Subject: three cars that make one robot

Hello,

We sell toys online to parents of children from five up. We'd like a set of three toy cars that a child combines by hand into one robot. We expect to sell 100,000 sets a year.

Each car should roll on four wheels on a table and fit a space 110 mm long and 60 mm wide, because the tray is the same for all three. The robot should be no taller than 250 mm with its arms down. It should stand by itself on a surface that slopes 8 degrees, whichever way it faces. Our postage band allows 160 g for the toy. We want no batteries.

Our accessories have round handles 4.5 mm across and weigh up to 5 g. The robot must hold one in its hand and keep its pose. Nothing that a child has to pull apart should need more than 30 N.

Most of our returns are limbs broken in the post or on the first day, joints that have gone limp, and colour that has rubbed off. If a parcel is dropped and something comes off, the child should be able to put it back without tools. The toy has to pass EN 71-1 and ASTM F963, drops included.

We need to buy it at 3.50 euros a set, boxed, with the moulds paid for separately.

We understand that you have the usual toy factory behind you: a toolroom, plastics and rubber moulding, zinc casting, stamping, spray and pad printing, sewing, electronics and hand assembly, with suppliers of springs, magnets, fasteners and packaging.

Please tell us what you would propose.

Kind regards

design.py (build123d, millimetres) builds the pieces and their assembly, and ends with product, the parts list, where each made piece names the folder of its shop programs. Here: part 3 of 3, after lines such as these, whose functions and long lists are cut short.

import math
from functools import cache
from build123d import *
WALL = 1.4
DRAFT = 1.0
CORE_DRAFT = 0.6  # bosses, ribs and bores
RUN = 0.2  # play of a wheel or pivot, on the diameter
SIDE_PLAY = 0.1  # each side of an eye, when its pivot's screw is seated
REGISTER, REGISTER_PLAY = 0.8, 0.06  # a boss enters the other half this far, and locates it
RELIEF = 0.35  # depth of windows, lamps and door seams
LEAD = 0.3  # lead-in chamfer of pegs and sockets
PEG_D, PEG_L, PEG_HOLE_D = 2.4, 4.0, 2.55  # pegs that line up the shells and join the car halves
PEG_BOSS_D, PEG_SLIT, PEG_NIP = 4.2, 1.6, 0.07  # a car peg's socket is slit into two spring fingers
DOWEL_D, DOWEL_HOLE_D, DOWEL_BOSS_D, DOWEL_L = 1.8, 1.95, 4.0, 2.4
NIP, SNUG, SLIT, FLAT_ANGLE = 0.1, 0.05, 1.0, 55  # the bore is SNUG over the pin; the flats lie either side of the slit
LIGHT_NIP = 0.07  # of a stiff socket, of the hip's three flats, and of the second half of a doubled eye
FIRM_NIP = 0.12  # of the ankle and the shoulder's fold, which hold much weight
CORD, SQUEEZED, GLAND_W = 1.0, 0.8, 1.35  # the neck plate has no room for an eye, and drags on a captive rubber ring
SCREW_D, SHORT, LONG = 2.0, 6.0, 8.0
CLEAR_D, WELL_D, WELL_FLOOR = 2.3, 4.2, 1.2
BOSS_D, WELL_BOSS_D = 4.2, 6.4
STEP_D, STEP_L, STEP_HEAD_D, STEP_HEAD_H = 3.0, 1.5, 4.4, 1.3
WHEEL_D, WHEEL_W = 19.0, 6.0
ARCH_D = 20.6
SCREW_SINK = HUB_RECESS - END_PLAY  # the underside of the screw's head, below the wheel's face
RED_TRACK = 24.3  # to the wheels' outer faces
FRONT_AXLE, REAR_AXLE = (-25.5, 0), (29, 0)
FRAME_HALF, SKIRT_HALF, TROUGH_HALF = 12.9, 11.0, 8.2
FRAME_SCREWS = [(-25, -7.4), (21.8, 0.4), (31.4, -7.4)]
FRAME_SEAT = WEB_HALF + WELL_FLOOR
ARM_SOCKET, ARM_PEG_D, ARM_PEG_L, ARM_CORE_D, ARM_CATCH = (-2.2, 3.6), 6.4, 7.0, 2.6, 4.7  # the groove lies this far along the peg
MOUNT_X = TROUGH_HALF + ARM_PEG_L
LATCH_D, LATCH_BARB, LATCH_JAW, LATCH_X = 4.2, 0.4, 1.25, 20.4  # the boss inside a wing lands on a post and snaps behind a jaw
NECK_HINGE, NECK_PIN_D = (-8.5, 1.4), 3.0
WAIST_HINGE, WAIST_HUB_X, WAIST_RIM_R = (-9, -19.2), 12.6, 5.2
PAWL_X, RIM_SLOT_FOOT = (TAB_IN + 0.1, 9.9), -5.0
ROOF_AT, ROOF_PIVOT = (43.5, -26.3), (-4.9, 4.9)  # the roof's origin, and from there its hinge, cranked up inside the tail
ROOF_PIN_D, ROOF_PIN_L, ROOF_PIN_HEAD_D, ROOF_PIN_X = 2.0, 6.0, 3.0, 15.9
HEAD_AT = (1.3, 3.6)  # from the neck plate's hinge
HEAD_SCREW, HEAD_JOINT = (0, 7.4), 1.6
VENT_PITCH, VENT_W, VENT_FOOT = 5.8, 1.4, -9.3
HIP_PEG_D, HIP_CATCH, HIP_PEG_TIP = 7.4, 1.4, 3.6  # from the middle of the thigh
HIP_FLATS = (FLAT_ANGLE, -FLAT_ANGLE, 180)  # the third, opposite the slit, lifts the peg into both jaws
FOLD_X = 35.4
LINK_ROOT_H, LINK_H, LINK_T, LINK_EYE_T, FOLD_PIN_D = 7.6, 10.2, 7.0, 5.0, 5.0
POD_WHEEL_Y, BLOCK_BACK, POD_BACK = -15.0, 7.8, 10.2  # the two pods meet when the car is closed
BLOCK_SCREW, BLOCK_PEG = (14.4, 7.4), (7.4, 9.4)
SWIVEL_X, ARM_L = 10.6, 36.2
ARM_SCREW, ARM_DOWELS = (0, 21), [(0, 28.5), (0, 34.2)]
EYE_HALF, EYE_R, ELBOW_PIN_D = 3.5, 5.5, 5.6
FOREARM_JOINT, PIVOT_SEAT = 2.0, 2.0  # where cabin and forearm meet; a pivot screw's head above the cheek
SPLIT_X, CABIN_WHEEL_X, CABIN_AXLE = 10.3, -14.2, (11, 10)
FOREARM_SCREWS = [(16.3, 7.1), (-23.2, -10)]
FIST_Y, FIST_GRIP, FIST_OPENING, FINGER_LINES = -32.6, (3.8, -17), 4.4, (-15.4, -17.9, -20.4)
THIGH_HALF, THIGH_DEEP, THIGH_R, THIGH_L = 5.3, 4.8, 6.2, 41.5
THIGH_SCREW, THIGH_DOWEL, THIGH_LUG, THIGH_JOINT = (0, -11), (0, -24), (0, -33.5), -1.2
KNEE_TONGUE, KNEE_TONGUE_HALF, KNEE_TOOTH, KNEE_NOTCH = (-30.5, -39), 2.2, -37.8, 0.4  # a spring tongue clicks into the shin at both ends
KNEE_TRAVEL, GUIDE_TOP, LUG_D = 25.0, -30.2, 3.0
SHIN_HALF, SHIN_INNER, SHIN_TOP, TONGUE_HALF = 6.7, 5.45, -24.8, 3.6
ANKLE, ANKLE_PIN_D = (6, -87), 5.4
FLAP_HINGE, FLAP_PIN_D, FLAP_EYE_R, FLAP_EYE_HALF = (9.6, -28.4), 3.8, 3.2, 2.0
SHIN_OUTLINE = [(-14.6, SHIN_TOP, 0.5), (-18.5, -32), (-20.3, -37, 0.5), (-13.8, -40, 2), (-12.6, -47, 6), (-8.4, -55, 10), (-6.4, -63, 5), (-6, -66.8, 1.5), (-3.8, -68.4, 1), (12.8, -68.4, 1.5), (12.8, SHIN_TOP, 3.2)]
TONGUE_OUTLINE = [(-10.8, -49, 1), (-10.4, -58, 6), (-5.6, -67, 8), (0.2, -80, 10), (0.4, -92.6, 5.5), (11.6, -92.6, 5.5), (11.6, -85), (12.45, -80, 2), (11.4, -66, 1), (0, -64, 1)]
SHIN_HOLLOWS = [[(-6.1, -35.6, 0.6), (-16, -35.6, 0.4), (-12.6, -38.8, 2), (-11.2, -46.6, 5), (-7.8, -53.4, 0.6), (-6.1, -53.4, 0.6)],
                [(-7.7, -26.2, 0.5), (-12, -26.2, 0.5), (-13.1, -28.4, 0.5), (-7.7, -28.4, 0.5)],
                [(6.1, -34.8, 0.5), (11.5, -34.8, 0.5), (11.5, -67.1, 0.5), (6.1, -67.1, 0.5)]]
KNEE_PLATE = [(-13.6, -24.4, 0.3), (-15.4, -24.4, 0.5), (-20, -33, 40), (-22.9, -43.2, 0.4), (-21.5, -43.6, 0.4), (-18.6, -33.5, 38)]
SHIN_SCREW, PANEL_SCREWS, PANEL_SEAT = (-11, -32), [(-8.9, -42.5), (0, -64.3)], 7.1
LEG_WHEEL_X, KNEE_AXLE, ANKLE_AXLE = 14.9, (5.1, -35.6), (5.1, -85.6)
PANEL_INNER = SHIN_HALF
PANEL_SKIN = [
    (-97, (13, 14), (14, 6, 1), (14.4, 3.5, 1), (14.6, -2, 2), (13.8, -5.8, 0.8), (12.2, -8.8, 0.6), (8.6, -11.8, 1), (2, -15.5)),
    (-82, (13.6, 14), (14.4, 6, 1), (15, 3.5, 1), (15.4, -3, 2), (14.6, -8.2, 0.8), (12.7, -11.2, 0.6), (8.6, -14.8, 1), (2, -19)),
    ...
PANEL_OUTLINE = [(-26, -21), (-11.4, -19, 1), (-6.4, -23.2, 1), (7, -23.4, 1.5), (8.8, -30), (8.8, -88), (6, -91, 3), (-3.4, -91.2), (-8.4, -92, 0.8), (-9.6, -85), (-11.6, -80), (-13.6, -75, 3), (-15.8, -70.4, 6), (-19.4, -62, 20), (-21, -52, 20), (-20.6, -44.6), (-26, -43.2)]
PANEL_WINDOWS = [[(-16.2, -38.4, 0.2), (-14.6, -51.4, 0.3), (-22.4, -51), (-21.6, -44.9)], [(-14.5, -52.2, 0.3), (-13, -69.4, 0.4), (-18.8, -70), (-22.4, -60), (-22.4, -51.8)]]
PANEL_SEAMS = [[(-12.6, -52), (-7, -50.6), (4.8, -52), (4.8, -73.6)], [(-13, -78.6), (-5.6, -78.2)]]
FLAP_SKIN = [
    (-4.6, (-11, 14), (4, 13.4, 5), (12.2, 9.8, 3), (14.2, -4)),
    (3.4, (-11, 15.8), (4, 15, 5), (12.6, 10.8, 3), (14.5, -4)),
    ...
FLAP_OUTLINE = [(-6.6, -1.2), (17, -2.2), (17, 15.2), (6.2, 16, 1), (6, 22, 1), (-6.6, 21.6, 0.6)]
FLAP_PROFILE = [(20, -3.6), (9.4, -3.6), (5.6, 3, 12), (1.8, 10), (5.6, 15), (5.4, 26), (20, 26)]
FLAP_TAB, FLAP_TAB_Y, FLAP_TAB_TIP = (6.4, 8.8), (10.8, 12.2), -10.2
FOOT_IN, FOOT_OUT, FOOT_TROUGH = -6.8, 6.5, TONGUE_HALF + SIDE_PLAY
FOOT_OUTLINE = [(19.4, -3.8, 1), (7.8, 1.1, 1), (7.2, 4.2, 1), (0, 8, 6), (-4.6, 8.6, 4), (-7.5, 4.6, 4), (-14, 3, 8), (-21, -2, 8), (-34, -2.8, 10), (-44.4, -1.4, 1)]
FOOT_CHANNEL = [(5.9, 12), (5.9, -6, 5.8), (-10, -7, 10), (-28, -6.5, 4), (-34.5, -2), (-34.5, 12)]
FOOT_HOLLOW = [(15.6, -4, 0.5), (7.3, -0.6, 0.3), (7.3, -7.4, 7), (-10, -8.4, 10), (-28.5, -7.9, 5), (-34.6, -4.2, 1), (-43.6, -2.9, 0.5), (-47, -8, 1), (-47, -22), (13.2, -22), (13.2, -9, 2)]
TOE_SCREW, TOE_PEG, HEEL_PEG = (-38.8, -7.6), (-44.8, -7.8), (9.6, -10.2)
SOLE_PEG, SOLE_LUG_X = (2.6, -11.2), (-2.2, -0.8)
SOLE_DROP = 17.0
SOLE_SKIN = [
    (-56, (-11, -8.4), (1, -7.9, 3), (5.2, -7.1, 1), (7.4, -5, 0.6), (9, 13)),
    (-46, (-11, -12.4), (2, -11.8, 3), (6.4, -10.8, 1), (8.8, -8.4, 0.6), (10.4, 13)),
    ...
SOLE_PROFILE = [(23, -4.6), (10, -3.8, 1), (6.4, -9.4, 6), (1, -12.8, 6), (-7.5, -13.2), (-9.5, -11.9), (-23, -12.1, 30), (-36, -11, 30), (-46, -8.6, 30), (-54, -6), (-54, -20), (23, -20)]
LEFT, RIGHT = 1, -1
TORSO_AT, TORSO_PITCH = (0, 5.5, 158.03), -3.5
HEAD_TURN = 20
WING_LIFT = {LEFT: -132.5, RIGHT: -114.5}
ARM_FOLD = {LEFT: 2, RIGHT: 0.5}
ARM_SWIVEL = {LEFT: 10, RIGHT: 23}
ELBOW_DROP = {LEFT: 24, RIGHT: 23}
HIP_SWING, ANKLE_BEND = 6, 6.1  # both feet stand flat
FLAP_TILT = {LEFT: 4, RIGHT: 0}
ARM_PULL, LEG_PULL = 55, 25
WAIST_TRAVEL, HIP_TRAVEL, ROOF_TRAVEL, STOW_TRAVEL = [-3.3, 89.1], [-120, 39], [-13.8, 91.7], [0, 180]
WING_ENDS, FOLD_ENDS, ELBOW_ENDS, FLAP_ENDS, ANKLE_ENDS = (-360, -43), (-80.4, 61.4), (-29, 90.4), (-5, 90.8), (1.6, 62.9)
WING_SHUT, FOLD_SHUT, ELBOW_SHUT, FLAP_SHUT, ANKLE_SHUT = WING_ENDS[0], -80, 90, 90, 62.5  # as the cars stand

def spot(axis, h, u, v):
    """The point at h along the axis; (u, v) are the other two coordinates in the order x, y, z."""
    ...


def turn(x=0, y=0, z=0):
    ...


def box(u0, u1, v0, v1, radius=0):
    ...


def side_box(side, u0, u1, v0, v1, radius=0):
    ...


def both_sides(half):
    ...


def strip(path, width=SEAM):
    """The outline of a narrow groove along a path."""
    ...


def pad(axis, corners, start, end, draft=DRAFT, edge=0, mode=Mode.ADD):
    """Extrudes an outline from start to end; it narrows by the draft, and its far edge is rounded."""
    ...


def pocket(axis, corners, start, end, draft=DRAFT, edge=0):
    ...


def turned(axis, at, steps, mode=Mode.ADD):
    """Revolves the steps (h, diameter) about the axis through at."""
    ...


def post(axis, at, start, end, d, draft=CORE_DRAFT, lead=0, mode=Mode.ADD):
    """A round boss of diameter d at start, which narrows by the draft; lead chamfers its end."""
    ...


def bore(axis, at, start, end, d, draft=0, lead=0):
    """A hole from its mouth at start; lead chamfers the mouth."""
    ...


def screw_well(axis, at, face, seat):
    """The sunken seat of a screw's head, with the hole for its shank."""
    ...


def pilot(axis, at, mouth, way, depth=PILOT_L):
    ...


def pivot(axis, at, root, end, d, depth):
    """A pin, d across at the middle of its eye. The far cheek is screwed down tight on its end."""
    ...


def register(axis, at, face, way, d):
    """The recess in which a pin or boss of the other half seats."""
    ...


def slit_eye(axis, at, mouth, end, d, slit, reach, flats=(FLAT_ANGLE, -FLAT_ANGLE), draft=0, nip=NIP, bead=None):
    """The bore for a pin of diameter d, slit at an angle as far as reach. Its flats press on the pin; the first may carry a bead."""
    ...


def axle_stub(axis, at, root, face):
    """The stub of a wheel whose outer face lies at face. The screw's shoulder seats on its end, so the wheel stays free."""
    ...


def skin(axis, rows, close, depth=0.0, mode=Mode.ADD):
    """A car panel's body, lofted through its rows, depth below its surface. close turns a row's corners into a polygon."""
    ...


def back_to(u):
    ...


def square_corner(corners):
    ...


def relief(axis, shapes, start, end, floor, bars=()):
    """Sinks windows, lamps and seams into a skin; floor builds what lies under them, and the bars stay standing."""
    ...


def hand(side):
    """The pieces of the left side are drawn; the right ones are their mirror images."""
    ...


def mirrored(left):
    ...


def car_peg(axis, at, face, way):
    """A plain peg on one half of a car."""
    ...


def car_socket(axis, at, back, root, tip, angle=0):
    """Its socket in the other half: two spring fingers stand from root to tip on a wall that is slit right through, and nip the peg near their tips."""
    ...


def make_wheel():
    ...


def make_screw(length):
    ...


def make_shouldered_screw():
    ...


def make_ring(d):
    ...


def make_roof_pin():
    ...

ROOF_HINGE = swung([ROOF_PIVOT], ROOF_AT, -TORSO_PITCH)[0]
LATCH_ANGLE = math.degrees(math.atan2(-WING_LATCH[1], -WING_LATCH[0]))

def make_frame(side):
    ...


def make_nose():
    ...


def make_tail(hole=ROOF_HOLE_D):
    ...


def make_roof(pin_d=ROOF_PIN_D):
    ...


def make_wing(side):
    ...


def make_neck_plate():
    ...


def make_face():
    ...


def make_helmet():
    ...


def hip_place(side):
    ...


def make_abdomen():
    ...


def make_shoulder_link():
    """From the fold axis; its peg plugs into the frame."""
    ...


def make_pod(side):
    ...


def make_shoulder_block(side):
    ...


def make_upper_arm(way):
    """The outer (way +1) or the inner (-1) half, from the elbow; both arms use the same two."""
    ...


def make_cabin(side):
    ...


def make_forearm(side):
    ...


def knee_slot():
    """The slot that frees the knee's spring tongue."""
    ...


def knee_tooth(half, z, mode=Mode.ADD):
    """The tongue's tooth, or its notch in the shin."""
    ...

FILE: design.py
@cache
def make_thigh(way):
    """The outer (way +1) or the inner (-1) half, from the hip's axis; both legs use the same two."""
    face, joint, sleeve_d = way * THIGH_HALF, THIGH_JOINT, HIP_PEG_D + 2.2
    shape = [(-THIGH_DEEP, -THIGH_L - 2, 1.5), (THIGH_DEEP, -THIGH_L - 2, 1.5), (THIGH_DEEP, -5, 2), (THIGH_R + 0.2, -2, 5), (THIGH_R, THIGH_R, 6), (-THIGH_R, THIGH_R, 6), (-THIGH_R - 0.2, -2, 5), (-THIGH_DEEP, -5, 2)]
    with BuildPart() as thigh:
        pad("x", shape, 0, face, CORE_DRAFT, 1.1)
        pocket("x", box(-8, 8, -THIGH_L - 4, -THIGH_L), 0, way * 6, -CORE_DRAFT)  # a square end, so that all of it is guided
        pad("x", [(-3.6, 4.4, 0.5), (3.6, 4.4, 0.5), (2.4, 7.4, 1), (-2.4, 7.4, 1)], 0, way * 3, CORE_DRAFT, 0.4)  # band over the hip
        for edge in (1, -1):  # sunken panels in front and behind
            pocket("x", side_box(edge, THIGH_DEEP - 0.22, THIGH_DEEP + 1, -15, -7), -way * 0.1, way * 2, 0)
        pocket("x", box(WALL - THIGH_DEEP, THIGH_DEEP - WALL, WALL - THIGH_L, -THIGH_R, 0.8), 0, way * (THIGH_HALF - WALL))
        if way > 0:
            bore("x", (0, 0.15), 0, THIGH_HALF - WALL, sleeve_d + 0.45, CORE_DRAFT)  # the sleeve's jaws have room to spring
            turned("x", (0, 0), [(face + 1, 7), (face - RELIEF, 6), (face - RELIEF, 4.4), (face - 0.2, 4)], Mode.SUBTRACT)  # hub
            turned("x", (0, -20.5), [(face + 1, 5), (face - RELIEF, 4.6)], Mode.SUBTRACT)
            for y in (-1.4, 0, 1.4):
                pocket("x", box(y - 0.3, y + 0.3, -8.4, -5.2), face + 1, face - RELIEF, 0)
            post("x", THIGH_SCREW, face - 1, joint, BOSS_D)
            pilot("x", THIGH_SCREW, joint, 1)
            post("x", THIGH_DOWEL, face - 1, 0, DOWEL_BOSS_D)
            post("x", THIGH_DOWEL, 0.5, -DOWEL_L, DOWEL_D, 0, 0.2)
            post("x", THIGH_LUG, face - 0.5, face + 1.2, LUG_D, 0, LEAD)
        else:
            post("x", (0, 0), -0.5, THIGH_HALF - WALL - 0.1, sleeve_d, lead=0.2)
            slit_eye("x", (0, 0), face, THIGH_HALF - WALL, HIP_PEG_D, 90, 8, HIP_FLATS, 0.5, LIGHT_NIP, bead=HIP_CATCH)
            pocket("x", knee_slot(), face - 0.1, face + WALL + 0.1, 0)
            knee_tooth(KNEE_TONGUE_HALF - 0.4, KNEE_TOOTH)
            pad("x", box(-THIGH_DEEP + 1, THIGH_DEEP - 1, THIGH_SCREW[1] - 3.2, THIGH_SCREW[1] + 3.2), face + 1, joint)
            screw_well("x", THIGH_SCREW, face, joint - WELL_FLOOR)
            post("x", THIGH_DOWEL, face + 1, 0, DOWEL_BOSS_D)
            bore("x", THIGH_DOWEL, 0, -3.6, DOWEL_HOLE_D, lead=0.2)
    return thigh.part


def shin_half(way):
    """A tray with the tongue of the ankle, the thigh's guide and the slot for the tail flap."""
    inner, guide = SHIN_INNER, THIGH_DEEP + 0.05
    bottom = -THIGH_L - KNEE_TRAVEL - 0.05
    pad("x", SHIN_OUTLINE, 0, way * SHIN_HALF, edge=0.4)
    pad("x", TONGUE_OUTLINE, 0, way * TONGUE_HALF)
    pad("x", [(-11.3, -55.4, 0.3), (-10.9, -58.8, 3), (-8.7, -63, 0.3), (-7, -62.4), (-8, -55.4)], 0, way * 1.8, 0)  # boss on the front
    for corners in SHIN_HOLLOWS:
        pocket("x", corners, 0, way * inner)
    pocket("x", [(-1.7, -68, 0.5), (1.6, -79.6, 8), (2, -82.4, 0.5), (10.6, -82.4, 0.5), (10, -68, 0.5)], 0, way * (TONGUE_HALF - 1.3))
    pocket("x", both_sides([(guide, bottom), (guide, GUIDE_TOP), (THIGH_R + 0.25, GUIDE_TOP + 1.2), (THIGH_R + 0.25, -20)]), 0, way * inner, CORE_DRAFT)  # guides the thigh
    pocket("x", [(6, -20), (6, -32.2), (9.6, -32.2), (20, -29), (20, -20)], 0, way * (FLAP_EYE_HALF + RUN))
    post("x", FLAP_HINGE, way * (FLAP_EYE_HALF + 1), way * (FLAP_EYE_HALF + SIDE_PLAY), FLAP_PIN_D + 2.2)
    slit_eye("x", ANKLE, way * TONGUE_HALF, -way * 0.1, ANKLE_PIN_D + way * 0.03, 270, 7, nip=FIRM_NIP if way > 0 else LIGHT_NIP)


@cache
def make_shin_inner(side):
    if side == RIGHT:
        return mirrored(make_shin_inner(LEFT))
    with BuildPart() as shin:
        shin_half(-1)
        pad("x", KNEE_PLATE, -SHIN_HALF - 0.2, SHIN_HALF - 0.1, 0.7)
        pocket("x", [(-14.4, -29, 0.4), (-15.2, -29, 0.4), (-18, -34.4, 0.5), (-14.4, -34.4, 0.5)], 0, -SHIN_INNER)
        for at, face, d in ((SHIN_SCREW, 0, BOSS_D), (FLAP_HINGE, -FLAP_EYE_HALF - SIDE_PLAY, FLAP_PIN_D)):
            register("x", at, face, -1, d)
            screw_well("x", at, -SHIN_HALF, face - PIVOT_SEAT)
        for z in (KNEE_TOOTH, KNEE_TOOTH - KNEE_TRAVEL):
            knee_tooth(KNEE_TONGUE_HALF, z, Mode.SUBTRACT)
    return shin.part


@cache
def make_shin_outer(side):
    if side == RIGHT:
        return mirrored(make_shin_outer(LEFT))
    cheek = FLAP_EYE_HALF + SIDE_PLAY
    with BuildPart() as shin:
        shin_half(1)
        pocket("x", [(-13.3, -20), (-13.3, -24.6), (-18.2, -33.5), (-21, -43.6), (-26, -43.6), (-26, -20)], -1, SHIN_HALF + 1, -CORE_DRAFT)  # the knee plate lies here
        for y in (SHIN_SCREW[0] - 3.9, SHIN_SCREW[0] + 2.1):  # cored beside the screw
            pocket("x", box(y, y + 1.6, -34.4, -30.6, 0.6), 0, SHIN_INNER)
        post("x", SHIN_SCREW, 0.2, -REGISTER, BOSS_D, lead=0.2)
        pilot("x", SHIN_SCREW, -REGISTER, 1)
        pivot("x", FLAP_HINGE, cheek, -cheek - REGISTER, FLAP_PIN_D, 7.2)
        for y in (-2.9, 2.9):  # rails for the thigh
            pad("x", box(y - 0.6, y + 0.6, -THIGH_L - KNEE_TRAVEL + 1, SHIN_TOP - 0.6), SHIN_INNER + 0.2, THIGH_HALF, 0)
        reach = LUG_D / 2 + 0.03
        pocket("x", box(-reach - 0.1, reach + 0.1, THIGH_LUG[1] - KNEE_TRAVEL - reach, THIGH_LUG[1] + reach, 1.2), THIGH_HALF - 1, SHIN_HALF + 1, 0)  # the lug's slot ends the knee's travel
        for at in PANEL_SCREWS:  # the heads lie clear of the thigh, and the panel's bosses seat in registers
            post("x", at, SHIN_HALF - 0.2, PANEL_SEAT + PIVOT_SEAT, WELL_BOSS_D - 0.2)
            register("x", at, PANEL_SEAT + PIVOT_SEAT, -1, BOSS_D)
            screw_well("x", at, SHIN_INNER, PANEL_SEAT)
    return shin.part


def panel_skin(depth=0.0, mode=Mode.ADD):
    skin("z", PANEL_SKIN, back_to(0), depth, mode)


@cache
def make_side_panel(side):
    if side == RIGHT:
        return mirrored(make_side_panel(LEFT))
    floor = LEG_WHEEL_X - WHEEL_W - 0.7
    with BuildPart() as room:
        panel_skin(WALL)
        for at in (KNEE_AXLE, ANKLE_AXLE):  # wheel wells
            turned("x", at, [(PANEL_INNER - 1, ARCH_D + 2.4), (18, ARCH_D + 2.8)], Mode.SUBTRACT)
        pad("x", box(7.4, 12, -80, -40), PANEL_INNER - 1, 18, -DRAFT, mode=Mode.SUBTRACT)  # sill
        for at in PANEL_SCREWS:
            post("x", at, PANEL_SEAT + WELL_FLOOR, 18, BOSS_D - 0.02, -CORE_DRAFT, mode=Mode.SUBTRACT)
    with BuildPart() as panel:
        panel_skin()
        relief("x", [*PANEL_WINDOWS, *map(strip, PANEL_SEAMS)], 6, 18, lambda: panel_skin(RELIEF, Mode.SUBTRACT))
        pad("x", box(-13.7, -10.4, -74.2, -71.5, 1.1), 10, 16.8, 1.5, 0.7)  # mirror
        pad("x", PANEL_OUTLINE, PANEL_INNER, 18, mode=Mode.INTERSECT)
        add(room.part, mode=Mode.SUBTRACT)
        for at in (KNEE_AXLE, ANKLE_AXLE):
            bore("x", at, 18, floor, ARCH_D + 0.2, DRAFT)
            axle_stub("x", at, floor - 0.5, LEG_WHEEL_X)
        pocket("x", [(-8, -29), (-9.6, -15), (12, -15), (12, -29)], 18, floor + 0.05)  # the tail flap closes here
        for at in PANEL_SCREWS:
            pilot("x", at, PANEL_SEAT + WELL_FLOOR, 1)
        pad("x", box(-9.8, -8.8, -56.4, -52.6, 0.45), 14, 15.4, 0)  # door handle
    return panel.part


def flap_skin(depth=0.0, mode=Mode.ADD):
    skin("z", FLAP_SKIN, square_corner, depth, mode)


@cache
def make_tail_flap(side):
    lamp = [(-8, 2.8), (3, 2.6), (8, 0.2), (11.2, 0, 0.3), (9.4, 3, 2), (-0.6, 5), (-2, 6.8, 0.3), (-8, 6.8)]
    vents = [box(x, x + 3.2, -0.4, 1.8, 0.3) for x in (-5.6, -1.6, 2.4)]
    r = FLAP_EYE_R
    with BuildPart() as arm:
        pad("y", box(-FLAP_EYE_HALF - 0.11, FLAP_EYE_HALF + 0.11, -5, 8), 15, -4, 0.5)
        pad("x", [(-r, -r, r - 0.1), (2, -r, r - 0.1), (4.6, -1.8, 2), (14.2, -1.7), (14.6, r + 0.12), (-r, r - 0.03, r - 0.1)], -3, 3, 0, mode=Mode.INTERSECT)
        slit_eye("x", (0, 0), -FLAP_EYE_HALF - 0.05, FLAP_EYE_HALF + 0.2, FLAP_PIN_D, 180, 5)
    with BuildPart() as flap:
        flap_skin()
        relief("y", [lamp, *vents], 18, 8.8, lambda: flap_skin(RELIEF, Mode.SUBTRACT))
        with BuildPart(mode=Mode.PRIVATE) as room:
            flap_skin(WALL)
            pad("y", box(-9, 9, 20.5, 28), 5, 14, -DRAFT, mode=Mode.SUBTRACT)  # boot lip
        add(room.part, mode=Mode.SUBTRACT)
        pad("y", FLAP_OUTLINE, -2, 18, 0.5, mode=Mode.INTERSECT)
        pad("x", FLAP_PROFILE, -9, 19, 0, mode=Mode.INTERSECT)
        add(arm.part)
        if side == RIGHT:  # its tab holds the yellow car's tail together
            pad("y", box(FLAP_TAB_TIP, -5, *FLAP_TAB, 0.6), *FLAP_TAB_Y, 0)
            pad("y", box(-6.6, -4.4, *FLAP_TAB), FLAP_TAB_Y[0], 14.8, 0)
        else:  # two spring ribs nip that tab
            for z, way in zip(FLAP_TAB, (-1, 1)):
                pad("y", box(-6.4, -3.2, *sorted((z - way * NIP, z + way * 1.1)), 0.4), 14.8, FLAP_TAB_Y[0], 0.5)
        hand(side)
    return flap.part


def sole_skin(depth=0.0, mode=Mode.ADD):
    skin("y", SOLE_SKIN, square_corner, depth, mode)


def foot_half(way, face, toe, boss_end, boss_d):
    pad("x", [*FOOT_OUTLINE, *toe, (toe[-1][0], -20), (19.4, -20)], 0, face)
    pocket("x", FOOT_CHANNEL, 0, way * FOOT_TROUGH)
    pocket("x", FOOT_HOLLOW, 0, face - way * 1.5)
    post("x", TOE_SCREW, face - way, boss_end, boss_d)
    pad("x", box(TOE_SCREW[0] - 0.35 * boss_d, TOE_SCREW[0] + 0.35 * boss_d, TOE_SCREW[1], -3), face - way, boss_end if way < 0 else 0.2, CORE_DRAFT)


@cache
def make_foot_inner(side):
    seat = SOLE_LUG_X[0] - WELL_FLOOR
    with BuildPart() as foot:
        foot_half(-1, FOOT_IN, [(-50.6, -8.4)], SOLE_LUG_X[0], WELL_BOSS_D)
        screw_well("x", TOE_SCREW, FOOT_IN, seat)
        post("x", SOLE_PEG, FOOT_IN + 1, SOLE_LUG_X[0], PEG_D + 1.6)
        post("x", SOLE_PEG, SOLE_LUG_X[0], 2.3, PEG_D, lead=LEAD)
        screw_well("x", (0, 0), FOOT_IN, -FOOT_TROUGH - WELL_FLOOR)
        pocket("x", [(-8, -14.3), (13.7, -14.3), (17.8, -9.4), (22, -9.4), (22, -22), (-8, -22)], FOOT_IN - 1, 1, -CORE_DRAFT)  # slides in over the sole's heel
        sole_skin(WALL + 0.1, Mode.INTERSECT)
        for at in (HEEL_PEG, TOE_PEG):
            if side == LEFT:
                car_peg("x", at, FOOT_IN, -1)
            else:
                bore("x", at, 0, FOOT_IN + 1.5, PEG_BOSS_D + 1.7, CORE_DRAFT)
                car_socket("x", at, FOOT_IN, FOOT_IN + 1.5, FOOT_IN + PEG_L - 0.2)
        hand(side)
    return foot.part


@cache
def make_foot_outer(side):
    if side == RIGHT:
        return mirrored(make_foot_outer(LEFT))
    with BuildPart() as foot:
        foot_half(1, FOOT_OUT, [(-48.6, -6), (-48.6, -7)], SOLE_LUG_X[1], BOSS_D)
        pivot("x", (0, 0), FOOT_TROUGH, -FOOT_TROUGH, ANKLE_PIN_D, 8.6)
        pilot("x", TOE_SCREW, SOLE_LUG_X[1], 1, 6)
        post("x", SOLE_PEG, FOOT_OUT - 1, SOLE_LUG_X[1], PEG_D + 2.2)
        bore("x", SOLE_PEG, SOLE_LUG_X[1], 4.8, PEG_HOLE_D, CORE_DRAFT, 0.2)
        sole_skin(WALL + 0.1, Mode.INTERSECT)
    return foot.part


@cache
def make_sole(side):
    if side == RIGHT:
        return mirrored(make_sole(LEFT))
    lamps = [box(-5.6, 0.6, 18.6, 24, 0.4), box(2.6, 6.4, 17.4, 24, 0.4)]
    with BuildPart() as lugs:
        for (y, z), d in ((TOE_SCREW, CLEAR_D), (SOLE_PEG, PEG_HOLE_D)):
            pad("z", box(SOLE_LUG_X[0] - 0.07, SOLE_LUG_X[1] + 0.07, y - 3, y + 3), -17, z + 2.7, 0.5)
            bore("x", (y, z), -4, 1, d)
        sole_skin(WALL / 2, Mode.INTERSECT)
    with BuildPart() as toe:  # block before the outer half of the foot
        pad("z", box(0.3, 6, -50.6, -48.8, 0.3), -12, -6.4)
        sole_skin(WALL / 2, Mode.INTERSECT)
    with BuildPart() as fin:  # levels the foot
        pad("z", box(FOOT_IN - 0.05, FOOT_IN + 1.25, -45, -22), -12, -18)
        pad("x", [(-24, -15), (-42.6, -SOLE_DROP, 0.3), (-43.4, -12.6), (-35, -14.2)], FOOT_IN - 1, FOOT_IN + 2, 0, mode=Mode.INTERSECT)
    with BuildPart() as sole:
        sole_skin()
        relief("z", [*lamps, box(-5, 8, -24, -12, 1)], -20, -7.2, lambda: sole_skin(RELIEF, Mode.SUBTRACT))  # lamps and windscreen
        sole_skin(WALL, Mode.SUBTRACT)
        pad("x", SOLE_PROFILE, FOOT_IN - 0.1, 18, 0, mode=Mode.INTERSECT)
        add(lugs.part)
        add(toe.part)
        add(fin.part)
    return sole.part


# ================================================================ where the links lie
def at_x(point, x=0.0):
    return Location((x, *point))


def facing(axis, way):
    """Turns a piece's +z along an axis."""
    return Location((0, 0, 0), {"x": (0, 90 * way, 0), "y": (-90 * way, 0, 0)}[axis])


def on_axis(axis, at, h, way):
    return Location(spot(axis, h, *at)) * facing(axis, way)


SIDES = (LEFT, RIGHT)
torso = Location(TORSO_AT) * turn(x=TORSO_PITCH)
neck = torso * at_x(NECK_HINGE)
head = neck * at_x(HEAD_AT) * turn(z=HEAD_TURN)
roof = torso * at_x(ROOF_AT) * turn(x=-TORSO_PITCH)
abdomen = torso * at_x(WAIST_HINGE) * turn(x=-TORSO_PITCH)
hip = {s: abdomen * hip_place(s) for s in SIDES}
wing = {s: torso * at_x(REAR_AXLE) * turn(x=WING_LIFT[s]) for s in SIDES}
link = {s: torso * at_x(ARM_SOCKET, s * FOLD_X) * turn(x=-TORSO_PITCH) for s in SIDES}
shoulder = {s: link[s] * turn(y=-s * ARM_FOLD[s]) for s in SIDES}
upper_arm = {s: shoulder[s] * Location((s * SWIVEL_X, 0, -ARM_L)) * turn(z=s * ARM_SWIVEL[s]) for s in SIDES}
forearm = {s: upper_arm[s] * turn(x=ELBOW_DROP[s]) for s in SIDES}
leg = {s: hip[s] * turn(x=HIP_SWING) for s in SIDES}
flap = {s: leg[s] * at_x(FLAP_HINGE) * turn(x=FLAP_TILT[s]) for s in SIDES}
foot = {s: leg[s] * at_x(ANKLE) * turn(x=-ANKLE_BEND) for s in SIDES}
swapped = {LEFT: turn(), RIGHT: turn(z=180)}  # pieces that both sides share

red_wheels = [torso * on_axis("x", at, s * RED_TRACK, s) for s in SIDES for at in (FRONT_AXLE, REAR_AXLE)]
blue_wheels = [p for s in SIDES for p in (shoulder[s] * on_axis("y", (0, 0), POD_WHEEL_Y, -1), forearm[s] * on_axis("x", CABIN_AXLE, s * CABIN_WHEEL_X, -s))]
yellow_wheels = [leg[s] * on_axis("x", at, s * LEG_WHEEL_X, s) for s in SIDES for at in (KNEE_AXLE, ANKLE_AXLE)]
wheel_screws = [p * Location((0, 0, -SCREW_SINK)) for p in red_wheels + blue_wheels + yellow_wheels]
frame_screws = [torso * on_axis("x", at, FRAME_SEAT, 1) for at in FRAME_SCREWS]
waist_screws = [abdomen * on_axis("x", (0, 0), s * (WAIST_HUB_X + STEP_L), s) for s in SIDES]
head_screw = head * on_axis("y", HEAD_SCREW, HEAD_JOINT + WELL_FLOOR, 1)
roof_pins = [torso * on_axis("x", ROOF_HINGE, s * ROOF_PIN_X, s) for s in SIDES]
fold_screws = [shoulder[s] * on_axis("y", (0, 0), LINK_EYE_T / 2 + SIDE_PLAY + PIVOT_SEAT, 1) for s in SIDES]
block_screws = [shoulder[s] * on_axis("y", (s * BLOCK_SCREW[0], BLOCK_SCREW[1]), PIVOT_SEAT, 1) for s in SIDES]
arm_screws = [upper_arm[s] * on_axis("x", ARM_SCREW, s * WELL_FLOOR, s) for s in SIDES]
elbow_screws = [forearm[s] * on_axis("x", (0, 0), s * (EYE_HALF + SIDE_PLAY + PIVOT_SEAT), s) for s in SIDES]
forearm_screws = [forearm[s] * on_axis("x", at, s * (FOREARM_JOINT + WELL_FLOOR), s) for s in SIDES for at in FOREARM_SCREWS]
thigh_screws = [leg[s] * on_axis("x", THIGH_SCREW, s * (THIGH_JOINT - WELL_FLOOR), -s) for s in SIDES]
shin_screws = [leg[s] * on_axis("x", at, -s * x, -s) for s in SIDES for at, x in ((SHIN_SCREW, PIVOT_SEAT), (FLAP_HINGE, FLAP_EYE_HALF + SIDE_PLAY + PIVOT_SEAT))]
panel_screws = [leg[s] * on_axis("x", at, s * PANEL_SEAT, -s) for s in SIDES for at in PANEL_SCREWS]
foot_screws = [foot[s] * on_axis("x", at, s * (x - WELL_FLOOR), -s) for s in SIDES for at, x in (((0, 0), -FOOT_TROUGH), (TOE_SCREW, SOLE_LUG_X[0]))]
neck_ring = torso * on_axis("x", NECK_HINGE, TROUGH_HALF + LEAD + GLAND_W / 2, -1)

if __name__ == "__main__":
    wheel, short, long = make_wheel(), make_screw(SHORT), make_screw(LONG)
    assembly = Compound(children=[
        abdomen * make_abdomen(),  # Abdomen-1
        torso * make_frame(LEFT),  # Frame left-1
        torso * make_frame(RIGHT),  # Frame right-1
        torso * make_nose(),  # Nose-1
        torso * make_tail(),  # Tail-1
        roof * make_roof(),  # Roof-1
        *[p * make_roof_pin() for p in roof_pins],  # Roof pin
        neck * make_neck_plate(),  # Neck plate-1
        head * make_face(),  # Face-1
        head * make_helmet(),  # Helmet-1
        wing[LEFT] * make_wing(LEFT),  # Wing left-1
        wing[RIGHT] * make_wing(RIGHT),  # Wing right-1
        *[link[s] * turn(y=90 - 90 * s) * make_shoulder_link() for s in SIDES],  # Shoulder link
        shoulder[LEFT] * make_pod(LEFT),  # Pod left-1
        shoulder[RIGHT] * make_pod(RIGHT),  # Pod right-1
        shoulder[LEFT] * make_shoulder_block(LEFT),  # Shoulder block left-1
        shoulder[RIGHT] * make_shoulder_block(RIGHT),  # Shoulder block right-1
        *[upper_arm[s] * swapped[s] * make_upper_arm(1) for s in SIDES],  # Upper arm outer
        *[upper_arm[s] * swapped[s] * make_upper_arm(-1) for s in SIDES],  # Upper arm inner
        forearm[LEFT] * make_cabin(LEFT),  # Cabin left-1
        forearm[RIGHT] * make_cabin(RIGHT),  # Cabin right-1
        forearm[LEFT] * make_forearm(LEFT),  # Forearm left-1
        forearm[RIGHT] * make_forearm(RIGHT),  # Forearm right-1
        *[leg[s] * swapped[s] * make_thigh(1) for s in SIDES],  # Thigh outer
        *[leg[s] * swapped[s] * make_thigh(-1) for s in SIDES],  # Thigh inner
        leg[LEFT] * make_shin_inner(LEFT),  # Shin inner left-1
        leg[RIGHT] * make_shin_inner(RIGHT),  # Shin inner right-1
        leg[LEFT] * make_shin_outer(LEFT),  # Shin outer left-1
        leg[RIGHT] * make_shin_outer(RIGHT),  # Shin outer right-1
        leg[LEFT] * make_side_panel(LEFT),  # Side panel left-1
        leg[RIGHT] * make_side_panel(RIGHT),  # Side panel right-1
        flap[LEFT] * make_tail_flap(LEFT),  # Tail flap left-1
        flap[RIGHT] * make_tail_flap(RIGHT),  # Tail flap right-1
        foot[LEFT] * make_foot_inner(LEFT),  # Foot inner left-1
        foot[RIGHT] * make_foot_inner(RIGHT),  # Foot inner right-1
        foot[LEFT] * make_foot_outer(LEFT),  # Foot outer left-1
        foot[RIGHT] * make_foot_outer(RIGHT),  # Foot outer right-1
        foot[LEFT] * make_sole(LEFT),  # Sole left-1
        foot[RIGHT] * make_sole(RIGHT),  # Sole right-1
        *[p * wheel for p in red_wheels],  # Yellow wheel
        *[p * wheel for p in blue_wheels],  # Red wheel
        *[p * wheel for p in yellow_wheels],  # Blue wheel
        *[p * make_shouldered_screw() for p in wheel_screws],  # Wheel screw
        *[p * make_shouldered_screw() for p in waist_screws],  # Waist screw
        *[p * long for p in frame_screws],  # Frame screw
        head_screw * short,  # Head screw-1
        *[p * long for p in fold_screws],  # Shoulder screw
        *[p * short for p in block_screws],  # Block screw
        *[p * short for p in arm_screws],  # Arm screw
        *[p * long for p in elbow_screws],  # Elbow screw
        *[p * short for p in forearm_screws],  # Forearm screw
        *[p * short for p in thigh_screws],  # Thigh screw
        *[p * short for p in shin_screws],  # Shin screw
        *[p * short for p in panel_screws],  # Panel screw
        *[p * long for p in foot_screws],  # Foot screw
        neck_ring * make_ring(NECK_PIN_D),  # Neck ring-1
    ])

    # ============================================================ the product
    def point(place, x=0, y=0, z=0):
        return [round(n, 4) for n in (place * Location((x, y, z))).position]

    def direction(place, x=0, y=0, z=0):
        return [round(n, 6) for n in (place * Location((x, y, z))).position - place.position]

    def copies(name, *numbers):
        return [f"{name}-{k}" for k in numbers]

    def hinge(name, on, moves, place, axis, holds_by, **more):
        return {"name": name, "type": "hinge", "on": on, "moves": moves, "at": point(place), "axis": direction(place, **axis), "holds_by": holds_by, **more}

    def ends(joint, limits, *pairs):
        return [{"joint": joint, "at": at, "between": pair} for at, pair in zip(limits, pairs)]

    def catch(name, piece, presses, place, corners, root, axis, angle):
        """A tongue or jaw that bends about its root, and springs back on to the copy that it presses."""
        limb = {"name": name, "of": piece, "box": [list(map(pick, *corners)) for pick in (min, max)], "at": point(place, *root), "axis": direction(place, **axis), "range": [0, angle]}
        return limb, {"joint": name, "between": [name, presses], "toward": -1}

    def put(what, place, distance, **way):
        return {"put": what if isinstance(what, list) else [what], "from": direction(place, **way), "travel": distance}

    def drive(name, places, numbers):
        """Screws go in along their own axes."""
        return [put(f"{name}-{k}", places[k - 1], 30, z=1) for k in numbers]

    def moulded(colour, *names):
        return {name: {"folder": name.lower().replace(" ", "_"), "material": "ABS", "finish": colour} for name in names}

    def handed(*names):
        return [f"{name} {word}" for name in names for word in ("left", "right")]

    RED, YELLOW, BLUE = "#b5121f plastic", "#f7b500 plastic", "#0b3fa8 plastic"
    pieces = {
        **moulded(RED, "Nose", "Tail", "Roof", "Helmet", "Upper arm outer", "Upper arm inner", "Thigh outer", "Thigh inner", *handed("Wing", "Foot inner", "Foot outer")),
        **moulded(YELLOW, "Face", "Shoulder link", *handed("Frame", "Forearm", "Side panel", "Tail flap", "Sole")),
        **moulded(BLUE, "Abdomen", "Neck plate", *handed("Pod", "Shoulder block", "Cabin", "Shin inner", "Shin outer")),
        **{f"{name} wheel": {"folder": "wheel", "material": "ABS", "finish": colour} for name, colour in (("Yellow", YELLOW), ("Red", RED), ("Blue", BLUE))},
        **{f"{name} screw": {"bought": "TAPPING 2x6"} for name in ("Head", "Block", "Arm", "Forearm", "Thigh", "Shin", "Panel")},
        **{f"{name} screw": {"bought": "TAPPING 2x8"} for name in ("Frame", "Shoulder", "Elbow", "Foot")},
        **{f"{name} screw": {"bought": "shouldered tapping screw 2 x 6, shoulder 3 x 1.5", "material": "steel", "finish": "zinc steel", "grams": 0.28,
                             "threads": [{"male": True, "d": SCREW_D, "pitch": -0.9, "from": [0, 0, -STEP_L], "to": [0, 0, -SHORT]}]} for name in ("Wheel", "Waist")},
        "Neck ring": {"bought": f"ORING {NECK_PIN_D:g}x{CORD:g}"},
        "Roof pin": {"bought": "headed knurled hinge pin 2 x 6", "material": "steel", "finish": "zinc steel", "grams": 0.17}}

    wheels = red_wheels + blue_wheels + yellow_wheels
    wheel_names = [name for colour in ("Yellow", "Red", "Blue") for name in copies(f"{colour} wheel", 1, 2, 3, 4)]
    wheel_hosts = ["torso"] * 4 + [f"{word} {limb}" for word in ("left", "right") for limb in ("shoulder", "forearm")] + ["left shin"] * 2 + ["right shin"] * 2

    def fit_wheels(*numbers):
        return [step for k in numbers for step in (put(wheel_names[k - 1], wheels[k - 1], 20, z=1), *drive("Wheel screw", wheel_screws, [k]))]

    def both(joint, left, right):
        return {f"left {joint}": left, f"right {joint}": right}

    pose = {"wing": WING_LIFT, "shoulder fold": ARM_FOLD, "arm swivel": ARM_SWIVEL, "elbow": {s: -ELBOW_DROP[s] for s in SIDES}, "tail flap": FLAP_TILT, "ankle": dict.fromkeys(SIDES, ANKLE_BEND)}

    def travel(joint, side, angles):
        """A joint's angles, counted from the pose as drawn."""
        return [round(angle - pose[joint][side], 2) for angle in angles]

    def set_to(joint, angle):
        return both(joint, *(travel(joint, side, [angle])[0] for side in SIDES))

    bodies = {
        "abdomen": ["Abdomen-1"],
        "torso": ["Frame left-1", "Frame right-1", "Nose-1", "Tail-1", *copies("Frame screw", 1, 2, 3), *copies("Waist screw", 1, 2), *copies("Roof pin", 1, 2)],
        "roof": ["Roof-1"],
        "neck": ["Neck plate-1", "Neck ring-1"],
        "head": ["Face-1", "Helmet-1", "Head screw-1"]}
    arms_off = both("shoulder.slide", ARM_PULL, ARM_PULL)
    parted = {**arms_off, **both("hip.slide", LEG_PULL, LEG_PULL)}
    stowed = {**parted, "abdomen fold": WAIST_TRAVEL[1]}
    joints = [
        hinge("abdomen fold", "abdomen", "torso", abdomen, {"x": -1}, ["Abdomen-1", "Frame left-1"], range=WAIST_TRAVEL, after=parted),
        hinge("roof", "torso", "roof", roof * at_x(ROOF_PIVOT), {"x": -1}, ["Roof pin-1", "Roof-1"], range=ROOF_TRAVEL, after={**stowed, **set_to("wing", WING_SHUT)}),
        hinge("head stow", "torso", "neck", neck, {"x": -1}, ["Neck ring-1", "Frame left-1"], range=STOW_TRAVEL, after={**stowed, "head turn": -HEAD_TURN}),
        hinge("head turn", "neck", "head", head, {"z": 1}, ["Neck plate-1", "Helmet-1"])]
    stops = [
        *ends("abdomen fold", WAIST_TRAVEL, ["Abdomen-1", "Frame left-1"], ["Abdomen-1", "Frame left-1"]),
        *ends("roof", ROOF_TRAVEL, ["Roof-1", "Tail-1"], ["Roof-1", "Nose-1"]),
        *ends("head stow", STOW_TRAVEL, ["Neck plate-1", "Frame left-1"], ["Helmet-1", "Frame left-1"])]
    limb_steps, catches = [], []

    for k, s, word in ((1, LEFT, "left"), (2, RIGHT, "right")):
        pair = (2 * k - 1, 2 * k)
        swivelled = {**arms_off, f"{word} arm swivel": 90 - ARM_SWIVEL[s]}
        doubled = {**swivelled, f"{word} elbow": ELBOW_SHUT + ELBOW_DROP[s]}
        reach = {joint: travel(joint, s, angles) for joint, angles in (("wing", WING_ENDS), ("shoulder fold", FOLD_ENDS), ("elbow", ELBOW_ENDS), ("tail flap", FLAP_ENDS), ("ankle", ANKLE_ENDS))}
        shortened = {**parted, f"{word} knee": KNEE_TRAVEL}
        own = lambda name: f"{name} {word}-1"
        bodies |= {
            f"{word} wing": [own("Wing")],
            f"{word} link": [f"Shoulder link-{k}"],
            f"{word} shoulder": [own("Pod"), own("Shoulder block"), f"Shoulder screw-{k}", f"Block screw-{k}"],
            f"{word} upper arm": [f"Upper arm outer-{k}", f"Upper arm inner-{k}", f"Arm screw-{k}"],
            f"{word} forearm": [own("Cabin"), own("Forearm"), f"Elbow screw-{k}", *copies("Forearm screw", *pair)],
            f"{word} thigh": [f"Thigh outer-{k}", f"Thigh inner-{k}", f"Thigh screw-{k}"],
            f"{word} shin": [own("Shin inner"), own("Shin outer"), own("Side panel"), *copies("Shin screw", *pair), *copies("Panel screw", *pair)],
            f"{word} flap": [own("Tail flap")],
            f"{word} foot": [own("Foot inner"), own("Foot outer"), own("Sole"), *copies("Foot screw", *pair)]}
        joints += [
            hinge(f"{word} wing", "torso", f"{word} wing", wing[s], {"x": 1}, [own("Wing"), own("Frame")], range=reach["wing"], after=stowed),
            {"name": f"{word} shoulder", "type": "turn-slide", "on": "torso", "moves": f"{word} link", "at": point(link[s]), "axis": [s, 0, 0], "range": [0, ARM_PULL],
             "comes_out": True, "holds_by": [own("Frame"), f"Shoulder link-{k}"]},
            hinge(f"{word} shoulder fold", f"{word} link", f"{word} shoulder", shoulder[s], {"y": -s}, [f"Shoulder link-{k}", own("Pod")], range=reach["shoulder fold"], after=doubled),
            hinge(f"{word} arm swivel", f"{word} shoulder", f"{word} upper arm", upper_arm[s], {"z": s}, [f"Upper arm outer-{k}", own("Shoulder block")], after=arms_off),
            hinge(f"{word} elbow", f"{word} upper arm", f"{word} forearm", forearm[s], {"x": -1}, [f"Upper arm outer-{k}", own("Cabin")], range=reach["elbow"], after=swivelled),
            {"name": f"{word} hip", "type": "turn-slide", "on": "abdomen", "moves": f"{word} thigh", "at": point(hip[s]), "axis": direction(hip[s], x=s),
             "range": {"slide": [0, LEG_PULL], "turn": sorted(s * angle for angle in HIP_TRAVEL)}, "comes_out": True, "holds_by": [f"Thigh inner-{k}", "Abdomen-1"], "after": arms_off, "lifted": True},
            {"name": f"{word} knee", "type": "slide", "on": f"{word} thigh", "moves": f"{word} shin", "at": point(leg[s], 0, *THIGH_LUG), "axis": direction(leg[s], z=1), "range": [0, KNEE_TRAVEL],
             "holds_by": [f"Thigh inner-{k}", own("Shin inner")], "after": parted, "lifted": True},
            hinge(f"{word} tail flap", f"{word} shin", f"{word} flap", flap[s], {"x": 1}, [own("Tail flap"), own("Shin outer")], range=reach["tail flap"], after=shortened),
            hinge(f"{word} ankle", f"{word} shin", f"{word} foot", foot[s], {"x": -1}, [own("Shin outer"), own("Foot outer")], range=reach["ankle"], lifted=True)]
        stops += [
            *ends(f"{word} wing", reach["wing"], [own("Wing"), own("Frame")], [own("Wing"), f"Yellow wheel-{pair[0]}"]),
            *ends(f"{word} shoulder fold", reach["shoulder fold"], [f"Upper arm outer-{k}", f"Shoulder link-{k}"], [own("Pod"), f"Shoulder link-{k}"]),
            *ends(f"{word} elbow", reach["elbow"], [own("Forearm"), f"Upper arm outer-{k}"], [own("Cabin"), f"Upper arm inner-{k}"]),
            *ends(f"{word} knee", [0, KNEE_TRAVEL], [f"Thigh outer-{k}", own("Shin outer")], [f"Thigh outer-{k}", own("Shin outer")]),
            *ends(f"{word} tail flap", reach["tail flap"], [own("Tail flap"), own("Shin inner")], [own("Tail flap"), f"Thigh outer-{k}"]),
            *ends(f"{word} ankle", reach["ankle"], [own("Foot inner"), own("Shin inner")], [own("Sole"), own("Side panel")])]
        catches += [
            catch(f"{word} waist pawl", "Abdomen-1", own("Frame"), abdomen, [(0, -8, VENT_FOOT + 1.5), (s * (PAWL_X[1] + 0.1), -4.6, 3)], (s * VENT_PITCH / 2, -5.8, VENT_FOOT), {"x": 1}, 2.7),
            catch(f"{word} wing catch", own("Frame"), own("Wing"), torso, [(s * (SKIRT_HALF + 0.1), -20, -18.2), (s * (LATCH_X + 0.2), -17, -13.7)], (s * (SKIRT_HALF + 0.1), -18.6, -16),
                  {"y": -s * math.sin(math.radians(LATCH_ANGLE)), "z": s * math.cos(math.radians(LATCH_ANGLE))}, 3),
            catch(f"{word} arm catch", own("Frame"), f"Shoulder link-{k}", torso, [(s * (TROUGH_HALF - 1), -8.5, 5.2), (s * (MOUNT_X + 0.2), 3, 9.5)], (s * FRAME_HALF, -6.4, 5.2), {"x": 1}, 2.4),
            catch(f"{word} hip catch", f"Thigh inner-{k}", "Abdomen-1", leg[s] * swapped[s], [(-6, -7, 0), (5, 0, 8)], (0, -5, 0), {"x": 1}, 3.5),
            catch(f"{word} knee tongue", f"Thigh inner-{k}", own("Shin inner"), leg[s] * swapped[s], [(-6.2, -KNEE_TONGUE_HALF - 0.3, KNEE_TONGUE[1] - 0.3), (-3.6, KNEE_TONGUE_HALF + 0.3, KNEE_TONGUE[0])],
                  (WALL / 2 - THIGH_HALF, 0, KNEE_TONGUE[0]), {"y": -1}, 3.4)]
        limb_steps += [
            {"group": f"{word} leg", "steps": [
                {"put": [own("Shin outer")]},
                put(own("Foot outer"), leg[s], 20, x=s),
                put(own("Side panel"), leg[s], 20, x=s),
                *drive("Panel screw", panel_screws, pair),
                {"group": f"{word} thigh", "steps": [{"put": [f"Thigh inner-{k}"]}, put(f"Thigh outer-{k}", leg[s], 15, x=s), *drive("Thigh screw", thigh_screws, [k])]},
                put(f"@{word} thigh", leg[s], 25, x=-s),
                put(own("Tail flap"), flap[s], 30, x=-s),
                put(own("Shin inner"), leg[s], 25, x=-s),
                *drive("Shin screw", shin_screws, pair),
                put(own("Sole"), foot[s], 25, z=-1),
                put(own("Foot inner"), foot[s], 20, x=-s),
                *drive("Foot screw", foot_screws, pair),
                *fit_wheels(8 + pair[0], 8 + pair[1])]},
            put(f"@{word} leg", hip[s], 30, x=s),
            {"group": f"{word} arm", "steps": [
                {"put": [own("Pod")]},
                put(f"Shoulder link-{k}", shoulder[s], 20, y=1),
                {"group": f"{word} upper arm", "steps": [{"put": [f"Upper arm inner-{k}"]}, put(f"Upper arm outer-{k}", upper_arm[s], 15, x=s), *drive("Arm screw", arm_screws, [k])]},
                put(f"@{word} upper arm", shoulder[s], 25, y=1),
                put(own("Shoulder block"), shoulder[s], 20, y=1),
                *drive("Shoulder screw", fold_screws, [k]),
                *drive("Block screw", block_screws, [k]),
                put(own("Cabin"), forearm[s], 35, x=-s),
                put(own("Forearm"), forearm[s], 25, x=s),
                *drive("Elbow screw", elbow_screws, [k]),
                *drive("Forearm screw", forearm_screws, pair),
                *fit_wheels(4 + pair[0], 4 + pair[1])]},
            put(f"@{word} arm", link[s], 30, x=s)]

    for k, (name, place, host) in enumerate(zip(wheel_names, wheels, wheel_hosts), 1):
        bodies[f"wheel {k}"] = [name]
        bodies[host].append(f"Wheel screw-{k}")
        joints.append({"name": f"wheel {k}", "type": "hinge", "on": host, "moves": f"wheel {k}", "at": point(place), "axis": direction(place, z=1)})

    order = [
        {"put": ["Frame right-1"]},
        put("Nose-1", torso, 50, x=1),
        {"group": "tail", "steps": [{"put": ["Tail-1"]}, put("Roof-1", roof, 25, y=-1, z=-1), *drive("Roof pin", roof_pins, [1, 2])]},
        put("@tail", torso, 50, x=1),
        {"group": "head", "steps": [{"put": ["Helmet-1"]}, {"put": ["Neck plate-1"], "path": [direction(head, y=-2.9), direction(head, z=-12)]}, put("Face-1", head, 15, y=-1), *drive("Head screw", [head_screw], [1])]},
        {**put("@head", torso, 45, x=1), "turn": {"at": point(neck), "axis": [-1, 0, 0], "angle": 10}},
        put("Neck ring-1", torso, 15, x=1),
        put("Frame left-1", torso, 35, x=1),
        *drive("Frame screw", frame_screws, [1, 2, 3]),
        put("Abdomen-1", abdomen, 30, z=-1),
        *drive("Waist screw", waist_screws, [1, 2]),
        put("Wing left-1", torso, 20, x=1),
        put("Wing right-1", torso, 20, x=-1),
        *fit_wheels(1, 2, 3, 4),
        *limb_steps]

    guard = {"head turn": -50, **both("shoulder.turn", -55, 30), **both("arm swivel", 25, 15), **both("wing", -20, -35), **both("knee", 8, 8)}
    kick = {"head turn": 15, **both("shoulder fold", 35, 45), **both("elbow", 35, 35), "roof": -12, **both("hip.turn", 15, 65), **both("ankle", 15, 40)}
    upright = {**dict.fromkeys(guard | kick, 0), "head turn": -HEAD_TURN, **both("knee", 8, 8)}
    halves = {"abdomen fold": WAIST_TRAVEL[1], **both("knee", KNEE_TRAVEL, KNEE_TRAVEL), **set_to("arm swivel", 90)}
    bodywork = {"head stow": STOW_TRAVEL[1], **set_to("wing", WING_SHUT), **set_to("elbow", ELBOW_SHUT), **set_to("ankle", ANKLE_SHUT), **set_to("tail flap", FLAP_SHUT)}
    shut = {"roof": ROOF_TRAVEL[1], **set_to("shoulder fold", FOLD_SHUT)}
    show = [{"move": move, "seconds": seconds} for move, seconds in ((guard, 0.8), (kick, 0.9), (upright, 0.9), (parted, 0.7), (halves, 0.9), (bodywork, 1.4), (shut, 0.7))]

    product = {
        "name": "Three-car combining robot toy",
        "yearly": 100000,
        "pieces": pieces,
        "bodies": bodies,
        "joins": [[pin, "Tail-1", "press"] for pin in copies("Roof pin", 1, 2)],  # knurled
        "joints": joints,
        "stops": stops,
        "limbs": [limb for limb, _ in catches],
        "followers": [follower for _, follower in catches],
        "drives": [],  # every axis is posed by hand and kept by a sprung eye, socket or catch
        "tools": [{"on": f"Forearm {word}-1", "at": point(forearm[s], s * FIST_GRIP[0], FIST_Y, FIST_GRIP[1]), "payload_kg": 0.005} for s, word in ((LEFT, "left"), (RIGHT, "right"))],
        "order": order,
        "show": show,
        "spec": {"size": [None, None, 220], "grams": 140}}
